Laboratory staff who dispense millilitre volumes all day tire their thumbs on hand-driven pipettes, and their results drift as they tire. They need a rechargeable electronic single-channel pipette for 0.1 to 5 mL. It draws liquid into a disposable tip over a cushion of air, delivers it, and gets rid of the tip, all with one hand, gloved. Volume must be quick to change over the whole range and easy to trim finely, and the user must feel which is happening.

It is a premium tool: accuracy and comfort come before cost. We sell 10,000 a year. We are a plastics moulder with hand assembly benches. Our moulds cannot form threads finer than 0.75 mm pitch.

It must fit ware that already exists:
- Our 5 mL tip, 150 mm long, grips a cone 12.2 mm across at its end, widening 0.07 mm per mm, over 11 mm.
- Our filter plug, 6.73 x 11.5 mm, sits in the cone.
- Our charging stand carries a shoulder 34 mm wide and feeds 5 V through contacts 35 mm apart. A USB micro-B lead must charge it too.

The handle is wiped with 70% ethanol. Parts round the air path come off with at most one common hand tool and are steam-sterilised.

| Need | Target |
|---|---|
| Volume | 100 to 5000 µL |
| Volume step | 5 µL or finer |
| Extra air to expel the last drop | at least 500 µL |
| Accuracy | ISO 8655-2, by weighing |
| Fastest 5 mL draw | 3 s or less |
| Tip to be removed | pushed on with up to 30 N |
| Force on any control | 5 N or less |
| Length without tip | 210 mm or less |
| Grip, across | 40 mm or less |
| Mass without tip | 130 g or less |
| Work on one charge | 500 full cycles |
| Sterilising | 121 °C steam, 20 min |

## Design

## What the hand and the liquid ask

Three load cases size the works. Fitting a tip pushes up on the cone with 30 N. Removing it needs 30 N down on the tip. Metering needs little force, but hardly any motion may be lost when the piston reverses.

## Decisions

**1. An 18 mm bore.** Its area is 254 mm², so 5000 µL is 19.65 mm of stroke. A 14 mm bore needs 32.5 mm. The extra 12.8 mm counts twice, once in the cylinder and once in the drive above it, so the length grows from 189 to about 215 mm and breaks the limit. The piston can rise 20.5 mm, which is 5217 µL. The spare matters: a liquid column about 115 mm high stretches roughly 10 mL of air by 1.1%, or 110 µL. Below home, 2.5 mm more gives 636 µL of blow-out.

**2. One motor moves the liquid and removes the tip.** A thumb lever that turns 5 N into 30 N needs 24 mm of thumb travel for 4 mm at the tip. A second 17 g motor takes the mass from 115 to 132 g. So the piston rod simply travels on: past blow-out its two lugs land on an ejector slide and push it down 4 mm. The collar starts 2 mm above the tip. The cone's press is only 0.04 mm, so the remaining 2 mm frees it.

**3. A 4 x 0.75 screw behind an 11:53 gear pair.** 0.75 mm is the finest pitch we can mould in the nut. With springs and seal drag, removal takes about 32 N. At a friction of 0.15 the screw needs 32 N x 0.43 mm = 14 mNm. The 13 mm coreless motor gives 3.8 mNm continuously, so direct drive fails. Through 4.8:1 at 90% it needs 3.2 mNm. A 12:1 pair with this pinion would need a gear 40 mm across. The screw's lead angle of 3.9° is below its friction angle, so the piston stays put without current.

**4. A spring keeps the drive on one flank.** The piston spring pushes down with 6 to 13 N while metering, more than the seal's estimated 4.5 N of drag. Nut, clip and bearing therefore stay loaded one way. A 623 ball bearing takes the thrust, shut in between chassis and guide tube.

**5. Count at the screw, not at the motor.** A 30-slot disc on the screw, read by two beams, gives 120 counts a turn: 0.75 / 120 x 254 = 1.6 µL each. Gear backlash stays outside the measurement.

**6. The handle is layered from front to back.** Display, main board, 7 mm cell and 13 mm motor lie behind one another in the grip. At the middle of the grip this makes 34.8 mm of depth and 30 mm of width. A tray with a 1 mm bed walls the cell off from the motor and carries the board behind the keys.

**7. A self-centring wheel sets the volume.** A wheel with 24 clicks a turn would need about 40 turns to cross the range in 5 µL steps. Ours tilts the setting up or down and springs back. Two preloaded torsion springs straddle a shoulder of the cap. The light one acts at once, the stiff one after 8°. The force at the rim steps from about 0.8 to 3 N, so slow and fast are told apart by feel. Posts stop the wheel at 25°.

**8. Button and keys work bought snap domes.** The button travels 1 mm on a coil spring and a 2 N dome. The four keys have 3 N domes, and a foam gasket holds them out.

**9. The liquid end unscrews.** Collar and cylinder come off by hand, the piston with a 3 mm hex key. The materials are chosen for steam: PP collar, PVDF cylinder, glass-filled PPS piston, EPDM seal. The seal is squeezed from 1.8 to 1.5 mm, 17%. The filter is gripped all round by a band 0.1 mm undersize, so all air passes through it.

**10. The head carries the weight.** A hook behind the cap rests on the finger. Gilded contacts lie in the shells' seam at the 34 mm shoulder, and a tethered silicone lid covers the USB socket.

## Making it at 10,000 a year

- Shells, cap, tray and keys: moulded PC-ABS; the window is smoked PC, the wheel PA6, the button PP. They need draft, ribs along the pull and side pins for cross holes.
- Chassis and guide tube: moulded PBT-GF30, for stiffness. Tube slots open at one end so that the core can leave.
- Rod, slide, column and gear: moulded acetal. Collar: moulded PP. The inside threads need unscrewing cores.
- Cylinder bore and piston groove: turned after moulding, so no parting line lies under the seal.
- Lead screw: headed, thread rolled, then journal turned and flat milled. Pinion: turned and hobbed brass.
- Disc, motor plate and spacer: stamped stainless. Springs: coiled. Stem and contacts: cold headed.
- Foam pad and key gasket: die cut. Boards: etched, then parts placed and reflowed.
- Seal and socket cover: compression moulded.
- Bought: motor, protected 350 mAh cell, display, slot sensor, domes, bearing, magnets, clip, screws, filter.

## Putting it together

1. Press the bearing into the chassis; add lead screw, gear, disc and clip.
2. Fit the motor to its plate, the pinion to the motor's shaft and the plate to the chassis. Slide the motor to set the mesh, then tighten it from below.
3. Run the rod on to the screw. Add the guide tube with ejector spring and slide; two radial screws.
4. Build the head: springs, wheel, column, stem, button, head board.
5. Add cell, tray and main board to the drive.
6. Lay the front shell face down; fit window, keys and works, and plug in all leads in the open.
7. Rear shell on, lower screws, head from above, remaining screws, socket cover.
8. Piston spring, piston with seal, cylinder, collar, filter. Leak test, then calibrate by weighing.

## Check against the brief

- Volume: met; 5217 µL of travel less 110 µL of stretch leaves 5107 µL, and 100 µL is 63 counts.
- Step: met, 1.6 µL.
- Quick change and fine trim: to be tested with gloves; the wheel's slow and fast speeds must still be set.
- Extra air: met, 636 µL.
- Accuracy: to be tested. The guide slots widen with draft, so the rod can twist about 7° at the top of its stroke. That is up to 3.7 µL at a reversal, for calibration to absorb.
- 5 mL draw: to be tested. At 3.3 V and full spring load the estimate is 11 mm/s, about 2 s.
- Tip removal: to be tested; 3.2 of 3.8 mNm by calculation. The controller must stop just short of the hard stop.
- Control force: to be tested; the highest estimate is 4.2 N, at the wheel's end.
- Length: met, 189 mm with the filter.
- Grip: met where the hand closes round it, at most 35.3 mm deep. The shoulder above the hand flares to 43 mm.
- Mass: met, 115 g.
- 500 cycles: to be tested. The cell allows 2.5 A·s a cycle; we estimate 2.
- Sterilising: materials suit it, except the polyethylene filter. Replacing it instead departs from the brief and is still to be agreed. Repeated cycles to be tested. The handle itself can only be wiped.
- Wiping with 70% ethanol: to be tested; PC-ABS and PC can crack where they are strained, as at screws. If they do, a more resistant plastic is needed.
- Tools: to be tested. The piston needs one hex key, but the filter stands out only 3.5 mm and takes about 15 N to pull, so it may need tweezers as well. That second tool would be a miss: the filter must then stand out further or its band grip less.
- Filter: fit met, a 6.63 mm band on the 6.73 mm plug.
- Tip: the cone follows the given 12.2 mm and taper, but its lead-in narrows the end to 10.8 mm and leaves 9.8 of the 11 mm to grip. Hold and seal are to be tested; if they fail, the lead-in must shrink.
- Stand and USB: the shoulder is 34 mm as given. The contact heads reach from 34 to 37.4 mm across, over the stand's 35 mm, and must be tried in it. The USB socket has its place but is not drawn; its fit and charging are to be tested.
- Cost: not costed.

design.py (build123d, millimetres) builds the pieces and their assembly, and ends with product, the parts list, where each made piece names the folder of its shop programs. Its other words: bodies: what moves as one, the first standing still; joins: how the copies of a body hold; joints: a tree, each at 0 in the pose drawn; after: joints that move first; holds_by: the pair that keeps a setting, or hand, or load; loose: taken away before the rest moves; flexible: thin and springy; stops: copies that meet at the end of a range; couples: gears, screws, belts and cables; followers: pushed along until they touch; springs: their two ends; cables: drawn only; order: each copy with the way it comes from, and how far; show: about six seconds of the product at work; stands: false if it is held, hung or bolted down; comes_out: pulls right out; window: a spring in windows of both bodies; prop: only held or worked on; bends: pressed aside as the other moves; limbs: a latch, tab or flap that bends as part of its piece; yearly: how many are made in a year; spec: the ratings, loads, sizes and flows of such a product. Part 1 of 2:

FILE: design.py
from functools import cache
from math import acos, asin, cos, degrees, hypot, pi, radians, sin, tan

from build123d import *


DRAFT = 0.6
FRONT, REAR, SIDES = -1, 1, (-1, 1)

# Heights of the pieces' origins over the end of the tip
CONE_Z, COLLAR_Z, HANDLE_Z, HEAD_Z = 139, 152, 214, 315.2
PISTON_Z, TUBE_Z, SLIDE_Z, CHASSIS_Z = 167.2, 195.5, 206.5, 249.5

TIP_L, TIP_RIBS, TIP_PRESS = 150, 12, 0.04
CONE_D, CONE_TAPER, CONE_LEAD_IN = 12.2, 0.07, 1.2
FILTER_D, FILTER_L, FILTER_SEAT = 6.73, 11.5, 8
FILTER_PRESS, FILTER_BAND = 0.1, 1.2  # the band that grips and seals it all round
BORE, BORE_FOOT, CYLINDER_L = 18, 22, 61.5  # 19.65 of stroke is 5000 microlitres
FILL, BLOW_OUT, EJECT = 20.5, 2.5, 4
COLLAR_L = 61
CYLINDER_THREAD, COLLAR_THREAD, FINE_PITCH = 21, 25, 1
PISTON_L, PISTON_FLOOR, STUD_D, STUD_L, KEY_AF, KEY_DEPTH = 6, 1.8, 6, 12, 3, 3.5  # tightened with a 3 mm hex key
GROOVE_D, GROOVE_Z, GROOVE_W = 15, 2, 2.2
SEAL_BORE, SEAL_D, SEAL_W = 14.8, 18.4, 2.4  # its heel is stretched on the groove's floor and clamped between the flanks

# Drive
LEAD_D, LEAD, LEAD_L, JOURNAL_D, JOURNAL_L, FLAT = 4, 0.75, 37.5, 3, 13.3, 1
ROD_D, ROD_L, NUT_L, LUG_W, LUG_H = 8.8, 53.8, 8, 2.8, 7.5
TUBE_D, TUBE_L, SOCKET_L, SLOT_W, TUBE_SEAT = 14, CHASSIS_Z - TUBE_Z, 5, 3, 8
SLIDE_L, SLIDE_THREAD_L, SLIDE_SEAT = 12.5, 6.5, 10
BEARING_D, BEARING_W, CRUSH, DECK = 10, 4, 0.05, 1.5  # bearing 623, on six crush ribs
CLIP_T, CLIP_PLAY = 0.6, 0.1  # the piston spring takes up the play: the screw hangs on its clip
TUBE_SCREW_X, TUBE_SCREW_Z = 9.6, -2.8  # seats of the screws that draw the tube's two legs into the chassis
MODULE, PINION_TEETH, GEAR_TEETH, SHIFT, PINION_BACKLASH, GEAR_BACKLASH = 0.3, 11, 53, 0.35, 0.02, 0.06
GEAR_L, GEAR_W, PINION_W, PINION_BORE = 7.5, 2.5, 3.4, 1.55
DISC_D, DISC_T, DISC_SLOTS, DISC_SLOT = 13.2, 0.3, 30, (4.75, 5.45, 0.53)  # slot: from, to, width; the sensor's beams are 3/4 of a pitch apart
MOTOR_D, MOTOR_L, SHAFT_D, SHAFT_L, MOTOR_BOSS, MOTOR_HOLES = 13, 31, 1.5, 8, 5, 5
MOTOR_Y = MODULE * (PINION_TEETH + GEAR_TEETH) / 2
POST_X, POST_Y, POST_H, PLATE_T = 8.5, 6.2, 12.5, 1
DOWEL_X, DOWEL_Y, DOWEL_D = 9.3, 2.9, 1.5  # two moulded pins place the motor plate, one in a hole and one in a slot
DOWEL_HOLE, SLOT_TRAVEL = DOWEL_D + 0.03, 0.3  # the motor slides so far in its slots: the mesh is set at assembly
PLATE_OUTLINE = [(4, 3.8), (6.5, 0.6), (11.7, 0.6), (11.1, 7.8), (4.5, 14.2)]  # half
ROD_Z, DISC_Z, MOTOR_Z = PISTON_Z + PISTON_L, CHASSIS_Z + BEARING_W + GEAR_L, CHASSIS_Z + POST_H + PLATE_T
LUG_Z = SLIDE_Z + SLIDE_L + BLOW_OUT - ROD_Z
CLIP_Z = BEARING_W + GEAR_L + DISC_T

# Handle: height over its mouth, half width, depth to the front, depth to the rear, fullness, rise of the front section
ROWS = [(0, 11.6, 11.6, 11.6, 2, -0.01), (10, 11.9, 13, 12.5, 2.3, 0), (20, 12.3, 14.3, 13.9, 2.7, 0), (30, 13, 15.2, 15.7, 3.1, 0),
        (40, 13.9, 15.7, 17.4, 3.4, 0), (50, 14.7, 16, 18.5, 3.7, 0), (60, 15, 16, 18.8, 3.8, 0), (70, 14.9, 16, 18.7, 3.8, 0),
        (80, 14.4, 15.8, 18.5, 3.6, 0), (88, 14, 15.6, 18.6, 3.2, 0.02), (93, 14.1, 15.7, 19.6, 2.9, 0.05),
        (96.5, 15, 16.4, 21.8, 2.6, 0.08), (99.4, 17, 18, 25, 2.3, 0.1)]
WALL, SEAM, LAP, SADDLE_Z = 1.8, ROWS[-1][0], 1, 10
PANEL = [(0, 15.5), (2.6, 16.4), (5.3, 19.8), (7.3, 24.6), (8.7, 29.5), (10.4, 39), (11.5, 49), (12, 60), (11, 73.5), (8.6, 83.6),
         (6.3, 89), (3.5, 93), (0, 94.5)]  # half the outline round window and keys
WINDOW_TOP, KEY_ROW, KEY_SPLIT = 73.3, (82.9, 83.6), (4, 3.1)  # row: at the middle and the ends; split: below and above
POCKET_Y, FLOOR_Y, WEB, KEY_PLAY, KEY_TRAVEL = -12.4, -11.2, 0.9, 0.15, 0.35
FLANGE, GASKET_T, GASKET_HOLE, GASKET = 0.7, 1.5, 4.2, [(10.6, 72.5), (10.5, 79), (9, 85), (3.6, 94.2)]  # holds the keys out and rings each dome
KEY_DOTS, KEY_DOT_Z, KEY_RIBS = {"left": -7.2, "middle": 0, "right": 7.2}, 76.6, (85.6, 87.2, 88.8)
DOMES = {"left": (-6.9, 77.5), "middle": (0, 77.5), "right": (6.9, 77.5), "eject": (0, 88.3)}
KEY_DOME, BUTTON_DOME, DOME_T, KEY_PIP = (4, 0.2), (5, 0.23), 0.05, 1.1  # across and high
SHELL_SCREWS, LUG_Y = [(9.1, 27), (10, 91.5)], (2.5, 4.5)  # x and height; faces of the clamped lugs
PILOT, CLEAR, SCREW_SEAT = 1.35, 1.9, 5.7  # for thread-forming screws of 1.7
BOARD_Y, BOARD_T, BOARD_SCREW = -8.4, 1, (7.5, 33.7)
BOARD_OUTLINE = [(4, 11.3), (6.3, 17), (6.3, 30.5), (9.6, 30.5), (10.3, 45), (10.3, 88.5), (7.4, 88.5), (7.4, 94.2)]  # half
PLUGS = {"motor": (-5, 85.7), "cell": (4.6, 85.7), "head": (0, 91.5)}  # as seen from behind
PLUG_H = {"motor": 1.4, "cell": 1.4, "head": 2.8}
DISPLAY, DISPLAY_Z = (19, 33.4, 1.5), 55.3
CELL, CELL_Y, CELL_Z = (17, 7, 32), -2, 51.7
TRAY_BACK, TRAY_WALL, TRAY_TOP, BEDS = 2.5, 1.2, 88.5, (59, 77)  # beds: the rear shell's ribs behind the tray
PAD, PAD_Z = (12, 5, 4), 69
BOARD_RIBS = (PAD_Z, 86.5)  # the front shell's ribs that hold the board on the tray

# Head, from the cap's top face
CAP_RIM, CAP_DECK = HANDLE_Z + SEAM - HEAD_Z, -1.2
HOOK_Y, HOOK_R, HOOK_ANGLE, HOOK_T = 25.5, 21, 50, 3
HOOK_TOP = CAP_RIM + HOOK_T
CAP_SCREWS, CAP_SEAT = [(s * 7.9, 16.8) for s in SIDES], -0.8  # at the hook's root
WHEEL_D, WHEEL_H, NOTCHES, BUTTON_D, BUTTON_H = 22.6, 7.2, 12, 16.4, 9.4
WHEEL_SOFT, WHEEL_TURN, BUTTON_TRAVEL = 8, 25, 1
ARBOR_D, ARBOR_H, WEB_Z = 8.8, 3.5, (4.4, 5.5)
COLUMN_D, COLUMN_THREAD, COLUMN_PITCH, COLUMN_AF, COLUMN_HEAD = 7, 6, 0.75, 9, (5.7, 6.85)
COILS = {"Wheel spring": (0.5, 2.95, 50), "Stop spring": (0.7, 0.4, 42)}  # wire, height of the lower arm, degrees of preload
COIL_R, COIL_GAP, ARM_BEND, ARM_R, ARM_ANGLE, ARM_ROOM = 5, 0.05, 1, 9.6, 20, 0.3
SPACER, SPACER_Z, STEP_Z, STEP_CHAMFER = (10.8, 9, 0.3), 2.35, 2.45, 0.5  # the spacer keeps each spring at its own step of the wheel
ARM_LEAD = degrees(asin(ARM_BEND / (COIL_R + ARM_BEND)))
STOP_R, STOP_D, MAGNET_BOSS, MAGNET_D = 7.8, 3.6, 4.4, 3  # one magnet has north down, the other south
MAGNET_ANGLE = 90 - WHEEL_TURN - 2 * degrees(asin((STOP_D + MAGNET_BOSS) / 4 / STOP_R))
MAGNETS = [(s * STOP_R * sin(radians(MAGNET_ANGLE)), -STOP_R * cos(radians(MAGNET_ANGLE))) for s in SIDES]
STEM_D, STEM_HEAD, STEM_PIP, SPRING_SEAT, BUTTON_SKIRT, BUTTON_ROOF = 2.5, 0.8, 1.3, 1.3, 7, 8
HUB_D, HUB_Z, GUIDE_PLAY = 4.4, 5.3, 0.1  # the column guides the button's hub at its top and the stem at its foot
HEAD_BOARD_Z, HEAD_BOARD_T, USB_Y, USB_TOP = -3, 0.8, 15.6, 5.2  # the board's top face; the socket's place and mouth
HOOD, HOOD_DRAFT, USB_RIB_X = (11.4, 6.6, 2), 2, 5.25  # ribs above and below clamp the board beside the socket
COVER_T, COVER_SKIRT, STRAP_W, STRAP_Y, ANCHOR_Y, ANCHOR_D, ANCHOR_L = 0.9, 1, 4, 19.4, 22, 2, 1.5
HEAD_OUTLINE = [(4, -9.6), (10.8, -5), (12.8, -2.3), (12.8, 2.2), (7.4, 2.2), (5.8, 6), (5.8, 18.6)]  # half
LINK_Y, LINK_PITCH = 4.8, 1.6  # holes for the five wires to the main board
CONTACT_HEAD, CONTACT_D, CONTACT_L = 2.1, 1.2, 6.6

# Coil springs: wire, outside, active coils, free length, fitted length
PISTON_SPRING = (0.8, 11.7, 10, 60, TUBE_Z + TUBE_SEAT - PISTON_Z - PISTON_FLOOR)  # 6 to 13 N while it meters, more than the seal drags: no backlash
EJECTOR_SPRING = (0.8, 17, 3, 22, SLIDE_Z + SLIDE_SEAT - (TUBE_Z + SOCKET_L + 1.5))
BUTTON_SPRING = (0.25, 3.5, 4, 6.5, HUB_Z - SPRING_SEAT)

ON_END = (Align.CENTER, Align.CENTER, Align.MIN)


def lean(length):
    return length * tan(radians(DRAFT))


def level(z):
    return Plane.XY.offset(z)


def upright(y):
    """The plane at y, seen from the front: x to the right, z up."""
    return Plane.XZ.offset(-y)


def mirrored(half):
    return half + [(-x, y) for x, y in half[::-1]]


def revolved(*profile, mode=Mode.ADD):
    """Turns the profile of (radius, z) about z."""
    with BuildSketch(Plane.XZ) as section:
        Polygon(*profile, align=None)
    return revolve(section.sketch, Axis.Z, mode=mode)


def stand(solid, plane, places, length, mode):
    add([plane.location * Pos(*place) * Rot(180 * (length < 0), 0, 0) * solid for place in places], mode=mode)


def pin(plane, places, d, length, taper=0, mode=Mode.ADD):
    """Round bosses or holes that stand on the plane and narrow by taper."""
    less = abs(length) * tan(radians(taper))
    stand(Solid.make_cone(d / 2, d / 2 - less, abs(length)) if taper else Solid.make_cylinder(d / 2, abs(length)), plane, places, length, mode)


def rib(plane, places, size, length, taper=DRAFT, mode=Mode.ADD):
    """Square ribs or slots that stand on the plane and narrow by taper."""
    (w, h), less = size, abs(length) * tan(radians(taper))
    stand(Rot(90, 0, 0) * Pos(-w / 2, 0, -h / 2) * Solid.make_wedge(w, abs(length), h, less, less, w - less, h - less), plane, places, length, mode)


def cone_r(z):
    return (CONE_D + CONE_TAPER * z) / 2


def make_tip():
    seat = lambda z: (cone_r(z - CONE_Z) - TIP_PRESS / 2, z)
    with BuildPart() as tip:
        with BuildSketch(Plane.XZ):
            Polygon((5.5, 134), (7, 134), (7.4, 149), (5.5, 149), align=None)
        fin = extrude(amount=0.3, both=True, mode=Mode.PRIVATE)
        with PolarLocations(0, TIP_RIBS):
            add(fin)
        revolved((0, 0), (1.2, 0), (4.5, 42), (5.25, 129), (6.55, 137.5), (7.1, 148.5), (7.5, 148.5), (7.5, TIP_L), (0, TIP_L))
        revolved((0, 0), (0.65, 0), (4, 42), (4.7, 129.2), seat(138), seat(TIP_L), (0, TIP_L), mode=Mode.SUBTRACT)
    return tip.part


def make_filter():
    with BuildPart() as plug:
        Cylinder(FILTER_D / 2, FILTER_L, align=ON_END)
        fillet(plug.edges().sort_by(Axis.Z)[0], 2)
    return plug.part


def make_cylinder(stock=0):
    """stock: what the moulding leaves in the bore."""
    r, seat, grip, band = BORE / 2, FILTER_D / 2 + 0.07, (FILTER_D - FILTER_PRESS) / 2, FILTER_SEAT - FILTER_BAND
    with BuildPart() as cylinder:
        revolved((cone_r(0) - CONE_LEAD_IN * tan(radians(30)), 0), (cone_r(CONE_LEAD_IN), CONE_LEAD_IN), (cone_r(15.2), 15.2), (10.15, 21),
                 (CYLINDER_THREAD / 2, 55.5), (CYLINDER_THREAD / 2, CYLINDER_L), (r + 0.4, CYLINDER_L), (r - stock / 5, CYLINDER_L - 1.5),
                 (r - stock, BORE_FOOT - stock * 1.45), (4.4, 15.3), (4.25, 9.4), (2.2, 9.4), (2.25, FILTER_SEAT), (grip, FILTER_SEAT), (grip, band),
                 (seat, band - 0.8), (seat + lean(band), 0.4), (seat + 0.4, 0))
    return cylinder.part


def make_piston(grooved=True):
    r, top, web = BORE / 2 - 0.2, PISTON_L + STUD_L, KEY_DEPTH + PISTON_FLOOR
    with BuildPart() as piston:
        revolved((0, 0), (r - 0.7, 0), (r, 1), (r - lean(5), PISTON_L), (6.1, PISTON_L), (6, PISTON_FLOOR), (4.1, PISTON_FLOOR), (4, PISTON_L),
                 (STUD_D / 2, PISTON_L), (STUD_D / 2, top), (1.6, top), (1.4, web), (0, web))
        with BuildSketch():
            RegularPolygon(KEY_AF / 2 + 0.07, 6, major_radius=False)
        extrude(amount=KEY_DEPTH, taper=DRAFT, mode=Mode.SUBTRACT)
        if grooved:
            revolved((GROOVE_D / 2, GROOVE_Z), (BORE, GROOVE_Z), (BORE, GROOVE_Z + GROOVE_W), (GROOVE_D / 2, GROOVE_Z + GROOVE_W), mode=Mode.SUBTRACT)
    return piston.part


def make_seal():
    bore, heel, lip = SEAL_BORE / 2, SEAL_BORE / 2 + 0.8, SEAL_D / 2
    with BuildPart() as seal:
        revolved((bore, 0), (lip, 0), (lip, 0.4), (heel, 1.4), (heel, SEAL_W), (bore, SEAL_W))
    return seal.part


def make_collar():
    r, seat = COLLAR_THREAD / 2, SLIDE_Z - COLLAR_Z
    with BuildPart() as collar:
        with BuildSketch(Plane.XZ):
            with BuildLine():
                crease = Line((12.45, 38), (12.75, 38.7))
                swell = ThreePointArc(crease @ 1, (13.5, 48), (13.9, 59))
                shoulder = RadiusArc(swell @ 1, (13.1, COLLAR_L), -3)
                Polyline(shoulder @ 1, (r, COLLAR_L), (r, seat), (11.95, seat), (11.83, 43), (11.3, 38), (10.65, 7.7), (6.8, 1.3), (6.8, 0),
                         (7.75, 0), (11.9, 7), crease @ 0)
            make_face()
        revolve(axis=Axis.Z)
    return collar.part


def make_ejector_slide():
    r, stop = COLLAR_THREAD / 2, HANDLE_Z - SLIDE_Z
    with BuildPart() as slide:
        revolved((r, 0), (r, SLIDE_THREAD_L), (11.05, SLIDE_THREAD_L), (11, stop), (10, stop), (10 - lean(5), SLIDE_L), (7.65, SLIDE_L),
                 (7.6, SLIDE_SEAT), (8.7, SLIDE_SEAT), (8.8, 5), (11, 5), (11.1, 0))
        rib(level(SLIDE_L), [(0, s * 6.5) for s in SIDES], (SLOT_W - 0.3, 2.7), SLIDE_SEAT - SLIDE_L, taper=0)
        rib(level(stop), [(11, 0)], (1.8, 3.4), -0.3, mode=Mode.SUBTRACT)  # clears the gates of the shells
    return slide.part


def make_guide_tube():
    r, bore, roof = TUBE_D / 2, ROD_D / 2 + 0.15, SOCKET_L + 1.5
    slot_foot = SLIDE_Z + SLIDE_SEAT - EJECT - TUBE_Z
    with BuildPart() as tube:
        revolved((11.7, 0), (11.7 - lean(roof), roof), (r + lean(TUBE_L - roof), roof), (r, TUBE_L), (bore, TUBE_L),
                 (bore + lean(TUBE_L - TUBE_SEAT), TUBE_SEAT), (6, TUBE_SEAT), (6.1, SOCKET_L), (CYLINDER_THREAD / 2, SOCKET_L), (CYLINDER_THREAD / 2, 0))
        rib(level(slot_foot), [(0, 0)], (SLOT_W, 2 * TUBE_D), TUBE_L, taper=-DRAFT, mode=Mode.SUBTRACT)
        pin(Plane.YZ.offset(-TUBE_D), [(0, TUBE_L + TUBE_SCREW_Z)], PILOT, 2 * TUBE_D, mode=Mode.SUBTRACT)
    return tube.part


def make_rod():
    r, nut = ROD_D / 2, ROD_L - NUT_L
    with BuildPart() as rod:
        revolved((r - lean(LUG_Z), 0), (r, LUG_Z), (r - lean(ROD_L - LUG_Z), ROD_L), (LEAD_D / 2, ROD_L), (LEAD_D / 2, nut),
                 (2.55 - lean(nut - STUD_L - 2), nut), (2.55, STUD_L + 2), (STUD_D / 2, STUD_L + 2), (STUD_D / 2, 0))
        rib(level(LUG_Z), [(0, s * 5) for s in SIDES], (LUG_W, 3.6), LUG_H)
    return rod.part


def make_lead_screw():
    r, j, groove = LEAD_D / 2, JOURNAL_D / 2, CLIP_Z + CLIP_T + CLIP_PLAY
    with BuildPart() as screw:
        revolved((0, -LEAD_L), (r, -LEAD_L), (r, -1), (2.5, -1), (2.5, 0), (j, 0), (j, CLIP_Z), (1.15, CLIP_Z), (1.15, groove),
                 (j, groove), (j, JOURNAL_L - 0.2), (j - 0.2, JOURNAL_L), (0, JOURNAL_L))
        rib(level(BEARING_W), [(FLAT + 1, 0)], (2, 4), JOURNAL_L, taper=0, mode=Mode.SUBTRACT)
    return screw.part


def teeth(count, shift, backlash):
    """Outline of an involute spur gear of 20 degrees, with a tooth on x."""
    pitch, angle = MODULE * count / 2, radians(20)
    base, tip, root = pitch * cos(angle), pitch + MODULE * (1 + shift), pitch - MODULE * (1.25 - shift)
    involute = lambda a: tan(a) - a
    half = lambda r: (pi / 2 + 2 * shift * tan(angle) - backlash / MODULE) / count + involute(angle) - involute(acos(min(base / r, 1)))
    at = lambda r, k, s: (r * cos(2 * pi * k / count + s * half(r)), r * sin(2 * pi * k / count + s * half(r)))
    radii = [root, (root + tip) / 2, tip]
    with BuildSketch() as outline:
        with BuildLine():
            for k in range(count):
                for s in SIDES:
                    ThreePointArc(*[at(r, k, s) for r in radii])
                Line(at(tip, k, -1), at(tip, k, 1))
                Line(at(root, k, 1), at(root, k + 1, -1))
        make_face()
    return outline.sketch


def flatted_hole(length):
    with BuildSketch() as hole:
        Circle(JOURNAL_D / 2 + 0.02)
        with Locations((FLAT + 1.02, 0)):
            Rectangle(2, 4, mode=Mode.SUBTRACT)
    extrude(hole.sketch, length, mode=Mode.SUBTRACT)


def make_gear():
    with BuildPart() as gear:
        with BuildSketch(level(1.7)):
            add(teeth(GEAR_TEETH, -SHIFT, GEAR_BACKLASH), rotation=90)
        extrude(amount=GEAR_W)
        revolved((0, 0), (2.5, 0), (2.7, 1.7), (2.7, 1.7 + GEAR_W), (2.6, GEAR_L), (0, GEAR_L))
        flatted_hole(GEAR_L)
    return gear.part


def make_pinion():
    with BuildPart() as pinion:
        extrude(teeth(PINION_TEETH, SHIFT, PINION_BACKLASH), PINION_W)
        pin(Plane.XY, [(0, 0)], PINION_BORE, PINION_W, mode=Mode.SUBTRACT)
    return pinion.part


def make_encoder_disc():
    inner, outer, width = DISC_SLOT
    with BuildPart() as disc:
        with BuildSketch():
            Circle(DISC_D / 2)
            with PolarLocations((inner + outer) / 2, DISC_SLOTS):
                SlotCenterToCenter(outer - inner, width, mode=Mode.SUBTRACT)
        extrude(amount=DISC_T)
        flatted_hole(DISC_T)
    return disc.part


def lugs(z, screw, inner, outer, length):
    """Two lugs that hang from z and are clamped between the shells' bosses; screw is x and z of their holes."""
    x, hole = screw
    rib(level(z), [(s * (inner + outer) / 2, sum(LUG_Y) / 2) for s in SIDES], (outer - inner, LUG_Y[1] - LUG_Y[0] + 2 * lean(z - hole)), -length)
    pin(upright(LUG_Y[1] + 1), [(s * x, hole) for s in SIDES], CLEAR, 4, mode=Mode.SUBTRACT)


DOWELS = [(s * DOWEL_X, DOWEL_Y) for s in SIDES]


def make_chassis(drilled=True):
    r, seat, posts, drop = TUBE_D / 2 + 0.1, BEARING_D / 2 + 0.05, [(s * POST_X, POST_Y) for s in SIDES], HANDLE_Z - CHASSIS_Z
    with BuildPart() as chassis:
        with BuildSketch():
            Polygon(*mirrored([(9.3, BOARD_Y), (11.2, -3.5), (11.2, 2.5), (10.9, 7), (9.4, -BOARD_Y)]), align=None)
        extrude(amount=DECK)
        pin(Plane.XY, [(0, 0)], -2 * BOARD_Y - 0.2, -6, DRAFT)
        pin(level(DECK), [(0, 0)], 13, BEARING_W + 1.2 - DECK, DRAFT)
        pin(level(DECK), posts, 4, POST_H - DECK, DRAFT)
        rib(level(DECK), [(x, y + 0.9) for x, y in DOWELS], (2, 3.8), POST_H - DECK)
        pin(level(POST_H), DOWELS, DOWEL_D, PLATE_T + 0.2)
        rib(Plane.XY, [(s * (TUBE_SCREW_X - 1.4), 0.4) for s in SIDES], (2.8 + 2 * lean(-TUBE_SCREW_Z), 5), -5)
        rib(Plane.XY, [(s * BOARD_SCREW[0], BOARD_Y + 2.7) for s in SIDES], (3.4, 5.4), -3.6)
        lugs(0, (SHELL_SCREWS[0][0], SHELL_SCREWS[0][1] + drop), 6.9, 10.8, 10.5)
        revolved((0, -6), (r + lean(6), -6), (r, 0), (seat, 0), (seat, BEARING_W), (4.3, BEARING_W), (4.3, 6), (0, 6), mode=Mode.SUBTRACT)
        with Locations((0, 0, 1)), PolarLocations(BEARING_D / 2 - CRUSH + 0.5, 6):
            Box(1, 0.6, BEARING_W - 1, align=ON_END)
        rib(level(-6), [(0, -r)], (7, 4), 1.2, mode=Mode.SUBTRACT)  # clears the upper position sensor
        pin(level(POST_H), posts, PILOT, -4.8, mode=Mode.SUBTRACT)
        pin(upright(BOARD_Y), [(s * BOARD_SCREW[0], BOARD_SCREW[1] + drop) for s in SIDES], PILOT, -4.6, mode=Mode.SUBTRACT)
        if drilled:
            pin(Plane.YZ.offset(-TUBE_D), [(0, TUBE_SCREW_Z)], CLEAR, 2 * TUBE_D, mode=Mode.SUBTRACT)
    return chassis.part


PLATE_HOLES = [*[(s * POST_X, POST_Y, CLEAR) for s in SIDES], (*DOWELS[0], DOWEL_HOLE)]
PLATE_SLOTS = [(0, MOTOR_Y, MOTOR_BOSS + 0.05, 90), *[(s * MOTOR_HOLES, MOTOR_Y, 1.8, 90) for s in SIDES],
               (*DOWELS[1], DOWEL_HOLE, 0)]  # x, y, width, direction


def make_motor_plate():
    with BuildPart() as plate:
        with BuildSketch() as outline:
            Polygon(*mirrored(PLATE_OUTLINE), align=None)
            fillet(outline.vertices(), 1.5)
            for x, y, width, angle in PLATE_SLOTS:
                with Locations((x, y)):
                    SlotCenterToCenter(SLOT_TRAVEL, width, rotation=angle, mode=Mode.SUBTRACT)
        extrude(amount=PLATE_T)
        for x, y, d in PLATE_HOLES:
            pin(Plane.XY, [(x, y)], d, PLATE_T, mode=Mode.SUBTRACT)
    return plate.part


def section(side, z, half, front, rear, fullness, rise):
    """Points on the front or rear half of a rounded section, which leans in from the parting plane."""
    depth, n, rise = (front, fullness, rise) if side == FRONT else (rear, min(fullness, 2.5), min(rise, 0.01))
    points = []
    for k in range(17):
        c, s = cos(k * pi / 16), abs(sin(k * pi / 16))
        r = (abs(c) ** n + s ** n) ** (-1 / n)
        y = depth * r * s
        points.append(((half - y * 0.02 * (n - 1.5)) * r * c, side * y, z - rise * y))
    return points


def lofted(side, rows):
    """A smooth half body through the rows, closed by flat faces."""
    skin = Face.make_surface_from_array_of_points([section(side, *row) for row in rows], tol=0.005, min_deg=3, max_deg=3)
    foot, *seams, top = skin.edges().sort_by(Axis.Z)
    chords = [Edge.make_line(edge @ 0, edge @ 1) for edge in (foot, top)]
    return Solid(Shell([skin, *[Face(Wire(rim)) for rim in ([foot, chords[0]], [top, chords[1]], seams + chords)]])).fix()


@cache
def handle(side, inset=0):
    """One half of the handle's solid shape, inset under its skin."""
    rows = []
    for below, row, above in zip([ROWS[0], *ROWS], ROWS, [*ROWS[1:], ROWS[-1]]):
        sizes = [row[i] - inset * hypot(1, (above[i] - below[i]) / (above[0] - below[0])) for i in (1, 2, 3)]
        rows.append((row[0], *sizes, *row[4:]))
    return lofted(side, rows)


def lap(outer, inner):
    """Two strips along the seam, between two depths under the skin."""
    rows = ROWS[1:-2]
    with BuildSketch(Plane.XZ) as strips:
        with BuildLine():
            edges = [Spline(*[(half - depth, z) for z, half, *_ in rows]) for depth in (outer, inner)]
            for end in (0, 1):
                Line(edges[0] @ end, edges[1] @ end)
        make_face()
        mirror(about=Plane.YZ)
    return strips.sketch


@cache
def panel(grow=0):
    """The pointed oval round window and keys."""
    points = [Vector(*p) for p in PANEL + [(-x, z) for x, z in PANEL[-2:0:-1]]]
    oval = Edge.make_spline(points, periodic=True)
    return Face(Wire([Edge.make_spline([p + oval.tangent_at(p).rotate(Axis.Z, -90) * grow for p in points], periodic=True)]))


def key_outline(name, grow=0):
    """The opening for one key: its share of the panel, less half a web."""
    (middle, ends), (low, high), foot = KEY_ROW, KEY_SPLIT, WINDOW_TOP - WEB / 2
    radius = 9 ** 2 / 2 / (ends - middle)
    with BuildSketch() as share:
        if name == "eject":
            with Locations((0, middle + radius)):
                Circle(radius)
        else:
            left, right = {"left": ((-15, -15), (-low, -high)), "middle": ((-low, -high), (low, high)), "right": ((low, high), (15, 15))}[name]
            Polygon((left[0], foot), (right[0], foot), (right[1], middle + 2), (left[1], middle + 2), align=None)
            with Locations((0, middle + radius)):
                Circle(radius, mode=Mode.SUBTRACT)
        offset(amount=grow - WEB / 2, kind=Kind.INTERSECTION)
        add(panel(grow), mode=Mode.INTERSECT)
    return share.sketch


def raised(outline, y0, y1, taper=0, mode=Mode.ADD):
    """An outline on the front, drawn from y0 forward to y1 and narrowing by taper."""
    face, box = outline.face(), outline.bounding_box()
    far = face.scale(1 - 2 * (y0 - y1) * tan(radians(taper)) / min(box.size.X, box.size.Y), about=box.center())
    if taper:
        add(Solid.make_loft([(upright(y0) * face).outer_wire(), (upright(y1) * far).outer_wire()], ruled=True), mode=mode)
    else:
        extrude(upright(y0) * face, y0 - y1, dir=(0, -1, 0), mode=mode)


def screw_places():
    return [(s * x, z) for x, z in SHELL_SCREWS for s in SIDES]


def shell_ends(side):
    """The mouth that guides the ejector slide, the saddle for the guide tube and the beds of the charging contacts."""
    saddle = TUBE_D / 2 + lean(CHASSIS_Z - HANDLE_Z - SADDLE_Z) + 0.05
    revolved((0, 0), (10.15, 0), (10.15, 5.5), (9, 8), (saddle, 8), (saddle, 12), (0, 12), mode=Mode.SUBTRACT)
    rib(level(SEAM - CONTACT_D), [(0, 0)], (40, CONTACT_D), 2, taper=0, mode=Mode.SUBTRACT)


def make_front_shell():
    deck = CHASSIS_Z - HANDLE_Z
    with BuildPart() as room:
        add(handle(FRONT, WALL))
        raised(panel(1.2), FLOOR_Y, -20, -DRAFT, Mode.SUBTRACT)
        for name in ("left", "right"):
            raised(key_outline(name, 0.55), FLOOR_Y + 2, FLOOR_Y)
        rib(upright(0), [(0, SADDLE_Z)], (30, 0.9), 20, -DRAFT, Mode.SUBTRACT)
        rib(upright(0), [(x + 2 * x / abs(x), z) for x, z in screw_places()], (4, 2.4), 20, -DRAFT, Mode.SUBTRACT)
        pin(upright(0), screw_places(), 3.6, 20, -1.2, Mode.SUBTRACT)
        forks = [(s * 12.3, z) for s in SIDES for z in (deck - 0.55, deck + DECK + 0.55)]  # they take the chassis' deck
        rib(upright(0), forks, (4.2, 0.9), 20, -DRAFT, Mode.SUBTRACT)
        rib(upright(CELL_Y), [(s * 12.5, PAD_Z) for s in SIDES], (4, 1.1), 18, -DRAFT, Mode.SUBTRACT)  # they place the tray
    with BuildPart() as shell:
        add(handle(FRONT))
        add(room.part, mode=Mode.SUBTRACT)
        extrude(lap(0.95, WALL - 0.1), LAP, dir=(0, 1, 0))
        pin(upright(0), screw_places(), 3.56, -LUG_Y[0], 1.2)
        pin(upright(LUG_Y[0]), screw_places(), PILOT + 0.05, 5.6, DRAFT, mode=Mode.SUBTRACT)
        raised(panel(), POCKET_Y, -20, -DRAFT / 2, Mode.SUBTRACT)
        for name in DOMES:
            raised(key_outline(name, -0.02), FLOOR_Y, POCKET_Y, mode=Mode.SUBTRACT)
        rib(upright(FLOOR_Y), [(0, DISPLAY_Z)], (DISPLAY[0] - 1.6, DISPLAY[1] - 2), FLOOR_Y - POCKET_Y, 0, Mode.SUBTRACT)
        rib(upright(BOARD_Y - BOARD_T), [(s * 10.5, z) for s in SIDES for z in BOARD_RIBS], (1.5, 1.1), 2.4, -DRAFT)
        shell_ends(FRONT)
    return shell.part


def make_rear_shell():
    ledge, cradle = HEAD_Z + HEAD_BOARD_Z - HEAD_BOARD_T - HANDLE_Z, MOTOR_D / 2 + 0.4
    with BuildPart() as room:
        add(handle(REAR, WALL))
        rib(upright(0), [(0, SADDLE_Z)], (40, 0.9), -20, -DRAFT, Mode.SUBTRACT)
        rib(upright(TRAY_BACK), [(0, z) for z in BEDS], (40, 1.1), -20, -DRAFT, Mode.SUBTRACT)
        rib(upright(11), [(s * (USB_RIB_X + 0.2), ledge - 2.1) for s in SIDES], (1.4, 4), -14, -DRAFT, Mode.SUBTRACT)
        rib(upright(CAP_SCREWS[0][1] - 1.9), [(x, SEAM - 2.4) for x, _ in CAP_SCREWS], (3.6, 5.6), -10, -DRAFT, Mode.SUBTRACT)
        pin(upright(LUG_Y[1]), screw_places(), 5.3, -20, -DRAFT, Mode.SUBTRACT)
        with BuildSketch(level(BEDS[0] - 2)):  # room for the motor
            with Locations((0, MOTOR_Y)):
                Circle(cradle)
            Polygon(*mirrored([(cradle + 0.2, 1), (cradle, MOTOR_Y)]), align=None)
        extrude(amount=BEDS[1] - BEDS[0] + 4)
    with BuildPart() as shell:
        add(handle(REAR))
        add(room.part, mode=Mode.SUBTRACT)
        extrude(lap(0.85, WALL + 0.1), LAP + 0.1, dir=(0, 1, 0), mode=Mode.SUBTRACT)
        rib(upright(0), [(s * 9, SHELL_SCREWS[0][1] + 1) for s in SIDES], (4.3, 7), -LUG_Y[1], mode=Mode.SUBTRACT)
        pin(upright(LUG_Y[1]), screw_places(), CLEAR, -3, mode=Mode.SUBTRACT)
        pin(upright(SCREW_SEAT), screw_places(), 3.5, -20, -DRAFT, Mode.SUBTRACT)
        pin(level(SEAM), CAP_SCREWS, PILOT, -4.5, mode=Mode.SUBTRACT)
        shell_ends(REAR)
    return shell.part


def make_cell_tray():
    """A flat bed between cell and motor; its two rails carry the main board behind the keys."""
    width, thickness, length = CELL
    rail, depth, floor = width / 2 + 0.2 + TRAY_WALL / 2, TRAY_BACK - BOARD_Y, TRAY_BACK - CELL_Y - thickness / 2
    ends, back = (CELL_Z - TRAY_WALL / 2, CELL_Z + length + 0.3 + TRAY_WALL / 2), upright(TRAY_BACK)
    foot = CELL_Z - TRAY_WALL
    with BuildPart() as tray:
        rib(back, [(0, sum(ends) / 2)], (2 * rail, ends[1] - ends[0]), floor)
        rib(back, [(0, z) for z in ends], (2 * rail, TRAY_WALL), floor + thickness)
        rib(back, [(s * rail, (foot + TRAY_TOP) / 2) for s in SIDES], (TRAY_WALL, TRAY_TOP - foot), depth)
        rib(back, [(s * 10.6, PAD_Z) for s in SIDES], (2.4, 3.6), depth)
        rib(back, [(s * 12.4, PAD_Z) for s in SIDES], (4, 1.2), depth, -DRAFT, Mode.SUBTRACT)
        rib(upright(CELL_Y + 1), [(-PLUGS["cell"][0], ends[1])], (4, 2), thickness, -DRAFT, Mode.SUBTRACT)
    return tray.part


def make_window():
    with BuildSketch() as outline:
        add(panel(-0.1))
        split(bisect_by=Plane.XZ.offset(-WINDOW_TOP), keep=Keep.TOP)
    with BuildPart() as hollow:
        rib(upright(POCKET_Y), [(0, DISPLAY_Z)], (DISPLAY[0] - 1.6, DISPLAY[1] - 2), 5)
        add(handle(FRONT, 1.5), mode=Mode.INTERSECT)
    with BuildPart() as window:
        raised(outline.sketch, POCKET_Y, -20, DRAFT / 2)
        add(handle(FRONT), mode=Mode.INTERSECT)
        add(hollow.part, mode=Mode.SUBTRACT)
    return window.part


def make_key(name):
    with BuildPart() as marks:
        with BuildSketch(upright(POCKET_Y)):
            if name == "eject":
                with Locations(*[(0, z) for z in KEY_RIBS]):
                    Rectangle(4.3, 0.7)
            else:
                with Locations((KEY_DOTS[name], KEY_DOT_Z)):
                    SlotOverall(1.9, 1.2)
        extrude(amount=8)
        add(handle(FRONT, -0.3), mode=Mode.INTERSECT)
    with BuildPart() as hollow:
        raised(key_outline(name, -1.2), FLOOR_Y + 1.2, -20, 1)
        add(handle(FRONT, 1.5), mode=Mode.INTERSECT)
    with BuildPart() as key:
        raised(key_outline(name, -KEY_PLAY), FLOOR_Y, -20, 0.8)
        add(handle(FRONT), mode=Mode.INTERSECT)
        raised(key_outline(name, 0.35), FLOOR_Y + FLANGE, FLOOR_Y)
        add(marks.part)
        add(hollow.part, mode=Mode.SUBTRACT)
        pin(upright(BOARD_Y - BOARD_T - KEY_TRAVEL), [DOMES[name]], KEY_PIP, 4.85, -2.5)
    return key.part


def make_left_key():
    return make_key("left")


def make_middle_key():
    return make_key("middle")


def make_right_key():
    return make_key("right")


def make_eject_key():
    return make_key("eject")


def wedge(z, inner, outer, angle):
    """The outline of a block behind the column, between two wires that lie at plus and minus angle."""
    with BuildSketch(level(z)) as outline:
        Polygon((0, 0), *[(s * 20 * sin(radians(angle)), 20 * cos(radians(angle))) for s in (1, -1)], align=None)
        offset(amount=-ARM_ROOM)
        Circle(outer, mode=Mode.INTERSECT)
        Circle(inner, mode=Mode.SUBTRACT)
    return outline.sketch


def make_top_cap():
    _, half, front, rear, fullness, rise = ROWS[-1]
    dome = [(CAP_RIM, half, front, rear, fullness, rise), (CAP_RIM + 0.7, half - 0.4, front - 0.4, rear - 0.4, fullness, rise),
            (-0.4, 14.5, 14.8, 20, 2.1, rise / 2), (0, 11.8, 11.8, 14, 2, 0)]
    posts, (x, z) = [(s * STOP_R, 0) for s in SIDES], SHELL_SCREWS[1]
    with BuildPart() as hook:
        with BuildSketch(Plane.YZ):
            with BuildLine():
                bow = JernArc((HOOK_Y, CAP_RIM), (1, 0), HOOK_R, -HOOK_ANGLE)
                back = JernArc((HOOK_Y, HOOK_TOP), (1, 0), HOOK_R + HOOK_T, -HOOK_ANGLE)
                TangentArc(bow @ 1, back @ 1, tangent=bow % 1)
                Polyline(back @ 0, (19, HOOK_TOP), (12, CAP_RIM + 1), (12, CAP_RIM), bow @ 0)
            make_face()
        extrude(amount=12, both=True)
        with BuildSketch(level(-20)) as plan:
            Polygon(*mirrored([(11.5, 10), (7, 44.5)]), align=None)
            fillet(plan.vertices().group_by(Axis.Y)[-1], 5.5)
        extrude(amount=25, taper=1, mode=Mode.INTERSECT)
    with BuildPart() as cap:
        for side in (FRONT, REAR):
            add(lofted(side, dome))
        add(hook.part)
        with BuildSketch(level(CAP_DECK)), Locations((0, USB_Y)):  # hood of the USB micro-B socket
            RectangleRounded(*HOOD)
        extrude(amount=USB_TOP - CAP_DECK, taper=HOOD_DRAFT)
        rib(level(CAP_DECK), [(s * USB_RIB_X, USB_Y) for s in SIDES], (1.2, 5), HEAD_BOARD_Z - CAP_DECK)
        revolved((0, -6), (13, -6), (11, CAP_DECK), (0, CAP_DECK), mode=Mode.SUBTRACT)
        rib(level(USB_TOP), [(0, USB_Y)], (8.6, 3.6), -8, -DRAFT, Mode.SUBTRACT)
        pin(Plane.XY, [(0, 0)], ARBOR_D, ARBOR_H, DRAFT)
        pin(Plane.XY, posts, STOP_D, ARBOR_H, DRAFT)
        pin(level(CAP_DECK), posts, STOP_D, HEAD_BOARD_Z - CAP_DECK)
        extrude(wedge(0, 6.2, 7.5, ARM_ANGLE), WEB_Z[0] - 0.15, dir=(0, 0, 1), taper=DRAFT)
        lugs(CAP_DECK, (x, HANDLE_Z + z - HEAD_Z), 8.2, 11.8, 10.7)
        pin(level(CAP_DECK), [(0, 0)], COLUMN_THREAD, 5, mode=Mode.SUBTRACT)
        pin(level(HEAD_BOARD_Z), posts, PILOT + 0.05, 5, DRAFT, mode=Mode.SUBTRACT)
        pin(level(CAP_SEAT), CAP_SCREWS, CLEAR, -2, -DRAFT, Mode.SUBTRACT)
        pin(level(CAP_SEAT), CAP_SCREWS, 3.5, 3, -DRAFT, Mode.SUBTRACT)
        pin(level(HOOK_TOP), [(0, ANCHOR_Y)], ANCHOR_D, -ANCHOR_L, mode=Mode.SUBTRACT)
        pin(level(HOOK_TOP - ANCHOR_L), [(0, ANCHOR_Y)], ANCHOR_D + 1.4, -3, -DRAFT, Mode.SUBTRACT)
    return cap.part


def make_socket_cover():
    """A soft lid over the socket's hood, on a strap whose barb is pulled through the cap."""
    rim, barb, grip = USB_TOP - COVER_SKIRT, HOOK_TOP - ANCHOR_L, 0.05 + (USB_TOP - CAP_DECK) * tan(radians(HOOD_DRAFT))
    with BuildSketch(level(rim)) as mouth, Locations((0, USB_Y)):
        RectangleRounded(HOOD[0] - 2 * grip, HOOD[1] - 2 * grip, HOOD[2] - grip)
    with BuildPart() as cover:
        extrude(offset(mouth.sketch, COVER_T, mode=Mode.PRIVATE), COVER_SKIRT + COVER_T)
        extrude(mouth.sketch, COVER_SKIRT, mode=Mode.SUBTRACT)
        rib(level(HOOK_TOP), [(0, STRAP_Y)], (STRAP_W, COVER_T), USB_TOP + COVER_T - HOOK_TOP, taper=0)
        rib(level(HOOK_TOP), [(0, ANCHOR_Y - 0.5)], (STRAP_W, 2 * (ANCHOR_Y - 0.5 - STRAP_Y) + COVER_T), COVER_T, taper=0)
        pin(level(HOOK_TOP), [(0, ANCHOR_Y)], ANCHOR_D, -ANCHOR_L)
        pin(level(barb), [(0, ANCHOR_Y)], ANCHOR_D + 0.8, -1.2, 25)
    return cover.part


def make_wheel():
    r, well, (under, over) = WHEEL_D / 2, BUTTON_D / 2 + 0.2, WEB_Z
    with BuildPart() as wheel:
        with BuildSketch(Plane.XZ):
            with BuildLine():
                flank = Line((r, 0.2), (r - 0.3, 4))
                shoulder = TangentArc(flank @ 1, (well + 0.4, WHEEL_H), tangent=flank % 1)
                Polyline(shoulder @ 1, (well, WHEEL_H), (well, over), (COLUMN_D / 2 + 0.1, over), (COLUMN_D / 2 + 0.12, ARBOR_H),
                         (ARBOR_D / 2, ARBOR_H), (ARBOR_D / 2, under), (r - 1.45, under), (r - 1.35, 0.2), flank @ 0)
            make_face()
        revolve(axis=Axis.Z)
        steps = [(STEP_Z, ARM_ANGLE - degrees(STEP_CHAMFER / ARM_R)), (STEP_Z + STEP_CHAMFER, ARM_ANGLE), (under, ARM_ANGLE)]
        loft([wedge(z, 7.8, r - 1, angle) for z, angle in steps], ruled=True)
        extrude(wedge(0.2, 7.8, r - 1, ARM_ANGLE - WHEEL_SOFT), STEP_Z - 0.2, dir=(0, 0, 1))
        pin(level(0.2), MAGNETS, MAGNET_BOSS, under - 0.2, -DRAFT)
        with BuildSketch(level(0.2)), Locations(*MAGNETS):  # six flats that crush on the magnet
            RegularPolygon(MAGNET_D / 2 - 0.1, 6, major_radius=False)
        extrude(amount=MAGNET_D, mode=Mode.SUBTRACT)
        with BuildSketch(Plane.XZ):
            Polygon((r - 0.65, 4.4), (r, 4.2), (r, WHEEL_H), (r - 2.1, WHEEL_H), (r - 1.2, 6), align=None)
        notch = extrude(amount=0.45, both=True, mode=Mode.PRIVATE)
        with PolarLocations(0, NOTCHES):
            add(notch, mode=Mode.SUBTRACT)
    return wheel.part


def winding(name):
    """A torsion spring's wire, pitch and angle of its coils, and the angle at which its arms lie on the blocks."""
    wire = COILS[name][0]
    arms = ARM_ANGLE + degrees((wire / 2 - ARM_ROOM) / STOP_R)
    return wire, wire + COIL_GAP, 720 + 2 * (arms - ARM_LEAD), arms


def torsion_spring(name):
    d, pitch, angle, _ = winding(name)
    with BuildPart() as spring:
        with BuildLine() as path:
            coil = Helix(pitch, pitch * angle / 360, COIL_R)
            for end, way in ((0, -1), (1, 1)):
                at, heading = coil @ end, coil % end * way
                outward = Vector(at.X, at.Y).normalized()
                with BuildLine(Plane(at, heading, heading.cross(outward))):
                    knee = JernArc((0, 0), (1, 0), ARM_BEND, 90 - ARM_LEAD)
                    PolarLine(knee @ 1, ARM_R - (COIL_R + ARM_BEND) * cos(radians(ARM_LEAD)), 90 - ARM_LEAD)
        wire = path.wire()
        with BuildSketch(Plane(wire @ 0, z_dir=wire % 0)):
            Circle(d / 2)
        sweep(path=wire)
    return spring.part


def make_wheel_spring():
    return torsion_spring("Wheel spring")


def make_stop_spring():
    return torsion_spring("Stop spring")


def make_column():
    (neck, top), step = COLUMN_HEAD, HUB_Z - BUTTON_TRAVEL - 0.3
    with BuildPart() as column:
        with BuildSketch(level(neck)):
            RegularPolygon(COLUMN_AF / 2, 6, major_radius=False)
        extrude(amount=top - neck)
        pin(level(neck), [(0, 0)], COLUMN_D, ARBOR_H - neck)
        pin(level(ARBOR_H), [(0, 0)], COLUMN_THREAD, CAP_DECK - ARBOR_H)
        for d, floor in ((HUB_D + 2 * GUIDE_PLAY, step), (BUTTON_SPRING[1] + 0.3, SPRING_SEAT), (STEM_D + 2 * GUIDE_PLAY, CAP_DECK)):
            pin(level(top), [(0, 0)], d, floor - top, mode=Mode.SUBTRACT)
    return column.part


STEM = [(0, CAP_DECK - STEM_HEAD), (STEM_PIP / 2, CAP_DECK - STEM_HEAD), (STEM_PIP / 2 + 0.15, CAP_DECK - 0.55), (2, CAP_DECK - 0.45), (2, CAP_DECK),
        (STEM_D / 2, CAP_DECK), (STEM_D / 2, BUTTON_ROOF - 0.3), (STEM_D / 2 - 0.2, BUTTON_ROOF), (0, BUTTON_ROOF)]


def make_stem():
    with BuildPart() as stem:
        revolved(*STEM)
    return stem.part


def make_button():
    r, hub, hole = BUTTON_D / 2, HUB_D / 2, STEM_D / 2 - 0.04
    with BuildPart() as button:
        with BuildSketch(Plane.XZ):
            with BuildLine():
                dish = TangentArc((0, BUTTON_H - 0.3), (5.5, BUTTON_H), tangent=(1, 0))
                rim = Spline(dish @ 1, (r - 0.05, 7.5), tangents=[dish % 1, (0.05, -1)])
                Polyline(rim @ 1, (r, BUTTON_SKIRT), (r - 1.2, BUTTON_SKIRT), (r - 1.6, BUTTON_ROOF), (hub, BUTTON_ROOF), (hub, HUB_Z + 0.4),
                         (hub - 0.2, HUB_Z), (hole, HUB_Z), (hole, BUTTON_ROOF), (0, BUTTON_ROOF), dish @ 0)
            make_face()
        revolve(axis=Axis.Z)
    return button.part


def make_contact():
    with BuildPart() as contact:
        Cylinder(CONTACT_HEAD / 2, 1.7, align=ON_END)
        fillet(contact.edges().sort_by(Axis.Z)[-1], 0.9)
        pin(Plane.XY, [(0, 0)], CONTACT_D, -CONTACT_L)
    return contact.part


def make_board(outline, holes, thickness):
    with BuildPart() as board:
        with BuildSketch() as shape:
            Polygon(*mirrored(outline), align=None)
            fillet(shape.vertices(), 0.8)
        extrude(amount=thickness)
        pin(Plane.XY, holes, CLEAR, thickness, mode=Mode.SUBTRACT)
    return board.part


BOARD_HOLES, HEAD_HOLES = [(s * BOARD_SCREW[0], BOARD_SCREW[1]) for s in SIDES], [(s * STOP_R, 0) for s in SIDES]


def make_main_board():
    return make_board(BOARD_OUTLINE, BOARD_HOLES, BOARD_T)


def make_head_board():
    return make_board(HEAD_OUTLINE, HEAD_HOLES, HEAD_BOARD_T)


def make_foam_pad():
    with BuildPart() as pad:
        with BuildSketch():
            RectangleRounded(*PAD[:2], 1.5)
        extrude(amount=PAD[2])
    return pad.part


def make_key_gasket():
    with BuildPart() as gasket:
        with BuildSketch() as outline:
            Polygon(*mirrored(GASKET), align=None)
            fillet(outline.vertices(), 1.5)
        extrude(amount=GASKET_T)
        pin(Plane.XY, DOMES.values(), GASKET_HOLE, GASKET_T, mode=Mode.SUBTRACT)
    return gasket.part


def sleeve(outside, inside, length):
    with BuildPart() as ring:
        Cylinder(outside / 2, length, align=ON_END)
        if inside:
            Cylinder(inside / 2, length, align=ON_END, mode=Mode.SUBTRACT)
    return ring.part


def make_spacer():
    return sleeve(*SPACER)


def coil_spring(wire, outside, coils, free, fitted):
    return sleeve(outside, outside - 2 * wire, fitted)


def make_piston_spring():
    return coil_spring(*PISTON_SPRING)


def make_ejector_spring():
    return coil_spring(*EJECTOR_SPRING)


def make_button_spring():
    return coil_spring(*BUTTON_SPRING)


def make_motor():
    with BuildPart() as motor:
        Cylinder(MOTOR_D / 2, MOTOR_L, align=ON_END)
        pin(Plane.XY, [(0, 0)], MOTOR_BOSS, -PLATE_T)
        rib(level(MOTOR_L), [(s * 4, 0) for s in SIDES], (0.3, 1.5), 2, 0)
        pin(level(-PLATE_T), [(0, 0)], SHAFT_D + 0.06, 11, mode=Mode.SUBTRACT)
        pin(Plane.XY, [(s * MOTOR_HOLES, 0) for s in SIDES], 1.6, 3, mode=Mode.SUBTRACT)
    return motor.part


def make_slot_sensor():
    with BuildPart() as sensor:
        Box(4, 5.5, 4.2, align=ON_END)
        rib(level(1.3), [(0, 0)], (4, 3), 3, 0, Mode.SUBTRACT)
    return sensor.part


def make_dome(d, height):
    with BuildPart() as dome:
        with BuildSketch(Plane.XZ):
            with BuildLine():
                top = TangentArc((0, height), (d / 2, 0), tangent=(1, 0))
                under = TangentArc((0, height - DOME_T), (d / 2 - 0.25, 0), tangent=(1, 0))
                for end in (0, 1):
                    Line(top @ end, under @ end)
            make_face()
        revolve(axis=Axis.Z)
    return dome.part


def make_block(*size):
    with BuildPart() as block:
        Box(*size, align=ON_END)
        fillet(block.edges().filter_by(Axis.Z), 0.8)
    return block.part


def make_screw(d, length, head=3.2, height=1.35):
    with BuildPart() as screw:
        revolved((0, -length), (d / 2, -length), (d / 2, 0), (head / 2, 0), (head / 2, height / 2), (head / 3, height), (0, height))
    return screw.part


def make_clip():
    with BuildPart() as clip:
        add(sleeve(6, 2.3, CLIP_T))
        rib(Plane.XY, [(2, 0)], (4, 2), CLIP_T, 0, Mode.SUBTRACT)
    return clip.part

if __name__ == "__main__":
    on_handle, on_head, on_chassis = Pos(0, 0, HANDLE_Z), Pos(0, 0, HEAD_Z), Pos(0, 0, CHASSIS_Z)
    on_motor, face_front, face_rear = Pos(0, MOTOR_Y, MOTOR_Z), Rot(90, 0, 0), Rot(-90, 0, 0)
    on_board = on_handle * Pos(0, BOARD_Y, 0) * face_front
    board_front, board_back, upside_down = on_board * Pos(0, 0, BOARD_T), on_board * Rot(0, 180, 0), Rot(180, 0, 0)
    on_arbor = lambda name: on_head * Pos(0, 0, COILS[name][1]) * Rot(0, 0, 90 - winding(name)[-1] + ARM_LEAD)
    dome, contact, magnet = make_dome(*KEY_DOME), make_contact(), sleeve(MAGNET_D, 0, MAGNET_D)
    long_screw, short_screw, motor_screw = make_screw(1.7, 8), make_screw(1.7, 5), make_screw(1.6, 3)
    assembly = Compound(children=[
        on_handle * make_front_shell(),  # Front shell-1
        on_handle * make_rear_shell(),  # Rear shell-1
        on_handle * make_window(),  # Window-1
        on_handle * make_left_key(),  # Left key-1
        on_handle * make_middle_key(),  # Middle key-1
        on_handle * make_right_key(),  # Right key-1
        on_handle * make_eject_key(),  # Eject key-1
        *[on_handle * Pos(x, SCREW_SEAT, z) * face_rear * long_screw for x, z in screw_places()],  # Shell screw
        on_head * make_top_cap(),  # Top cap-1
        on_head * make_socket_cover(),  # Socket cover-1
        on_head * make_wheel(),  # Wheel-1
        on_arbor("Wheel spring") * make_wheel_spring(),  # Wheel spring-1
        on_arbor("Stop spring") * make_stop_spring(),  # Stop spring-1
        on_head * Pos(0, 0, SPACER_Z) * make_spacer(),  # Spacer-1
        *[on_head * Pos(x, y, 0.2) * magnet for x, y in MAGNETS],  # Magnet
        on_head * make_column(),  # Column-1
        on_head * make_stem(),  # Stem-1
        on_head * Pos(0, 0, SPRING_SEAT) * make_button_spring(),  # Button spring-1
        on_head * make_button(),  # Button-1
        on_head * Pos(0, 0, HEAD_BOARD_Z - HEAD_BOARD_T) * make_head_board(),  # Head board-1
        *[on_head * Pos(s * ROWS[-1][1], 0, HEAD_BOARD_Z + CONTACT_D / 2) * Rot(0, s * 90, 0) * contact for s in SIDES],  # Contact
        board_back * Pos(0, 0, -BOARD_T) * make_main_board(),  # Main board-1
        *[board_front * Pos(x, z) * dome for x, z in DOMES.values()],  # Snap dome
        on_head * Pos(0, 0, HEAD_BOARD_Z) * make_dome(*BUTTON_DOME),  # Button dome-1
        board_front * make_key_gasket(),  # Key gasket-1
        board_front * Pos(0, DISPLAY_Z) * make_block(*DISPLAY),  # Display-1
        board_back * Pos(0, DISC_Z + DISC_T / 2 - HANDLE_Z) * make_slot_sensor(),  # Slot sensor-1
        board_back * Pos(0, PAD_Z) * make_foam_pad(),  # Foam pad-1
        on_handle * Pos(0, CELL_Y, CELL_Z) * make_block(*CELL),  # Cell-1
        on_handle * make_cell_tray(),  # Cell tray-1
        *[board_front * Pos(x, z) * short_screw for x, z in BOARD_HOLES],  # Short screw
        *[on_head * Pos(x, y, HEAD_BOARD_Z - HEAD_BOARD_T) * upside_down * short_screw for x, y in HEAD_HOLES],  # Short screw
        *[Pos(s * POST_X, POST_Y, MOTOR_Z) * short_screw for s in SIDES],  # Short screw
        *[on_chassis * Pos(s * TUBE_SCREW_X, 0, TUBE_SCREW_Z) * Rot(0, s * 90, 0) * short_screw for s in SIDES],  # Short screw
        *[on_head * Pos(x, y, CAP_SEAT) * short_screw for x, y in CAP_SCREWS],  # Short screw
        on_chassis * make_chassis(),  # Chassis-1
        on_chassis * sleeve(BEARING_D, 5.6, BEARING_W),  # Bearing outer ring-1
        on_chassis * sleeve(5.2, JOURNAL_D, BEARING_W),  # Bearing inner ring-1
        on_chassis * Pos(0, 0, -CLIP_PLAY) * make_lead_screw(),  # Lead screw-1
        on_chassis * Pos(0, 0, BEARING_W) * make_gear(),  # Gear-1
        Pos(0, 0, DISC_Z) * make_encoder_disc(),  # Encoder disc-1
        on_chassis * Pos(0, 0, CLIP_Z) * make_clip(),  # Clip-1
        on_chassis * Pos(0, 0, POST_H) * make_motor_plate(),  # Motor plate-1
        on_motor * make_motor(),  # Motor-1
        on_motor * Pos(0, 0, -SHAFT_L) * sleeve(SHAFT_D, 0, SHAFT_L + 10),  # Motor shaft-1
        on_motor * Pos(0, 0, -SHAFT_L) * Rot(0, 0, 90) * make_pinion(),  # Pinion-1
        *[on_motor * Pos(s * MOTOR_HOLES, 0, -PLATE_T) * upside_down * motor_screw for s in SIDES],  # Motor screw
        Pos(0, 0, TUBE_Z) * make_guide_tube(),  # Guide tube-1
        Pos(0, 0, ROD_Z) * make_rod(),  # Rod-1
        Pos(0, 0, SLIDE_Z) * make_ejector_slide(),  # Ejector slide-1
        Pos(0, 0, TUBE_Z + SOCKET_L + 1.5) * make_ejector_spring(),  # Ejector spring-1
        Pos(0, 0, PISTON_Z) * make_piston(),  # Piston-1
        Pos(0, 0, PISTON_Z + PISTON_FLOOR) * make_piston_spring(),  # Piston spring-1
        Pos(0, 0, PISTON_Z + GROOVE_Z + (GROOVE_W - SEAL_W) / 2) * make_seal(),  # Seal-1
        Pos(0, 0, CONE_Z) * make_cylinder(),  # Cylinder-1
        Pos(0, 0, COLLAR_Z) * make_collar(),  # Collar-1
        Pos(0, 0, CONE_Z + FILTER_SEAT - FILTER_L) * make_filter(),  # Filter-1
        make_tip(),  # Tip-1
    ])


def made(name, material, finish, **more):
    return {name: {"folder": name.lower().replace(" ", "_"), "material": material, "finish": finish, **more}}


def thread(male, d, pitch, z0, z1):
    return {"male": male, "d": d, "pitch": pitch, "from": [0, 0, z0], "to": [0, 0, z1]}


def copies(name, *numbers):
    return [f"{name}-{k}" for k in numbers]


def put(way, travel, *names):
    return {"put": list(names), "from": way, "travel": travel}
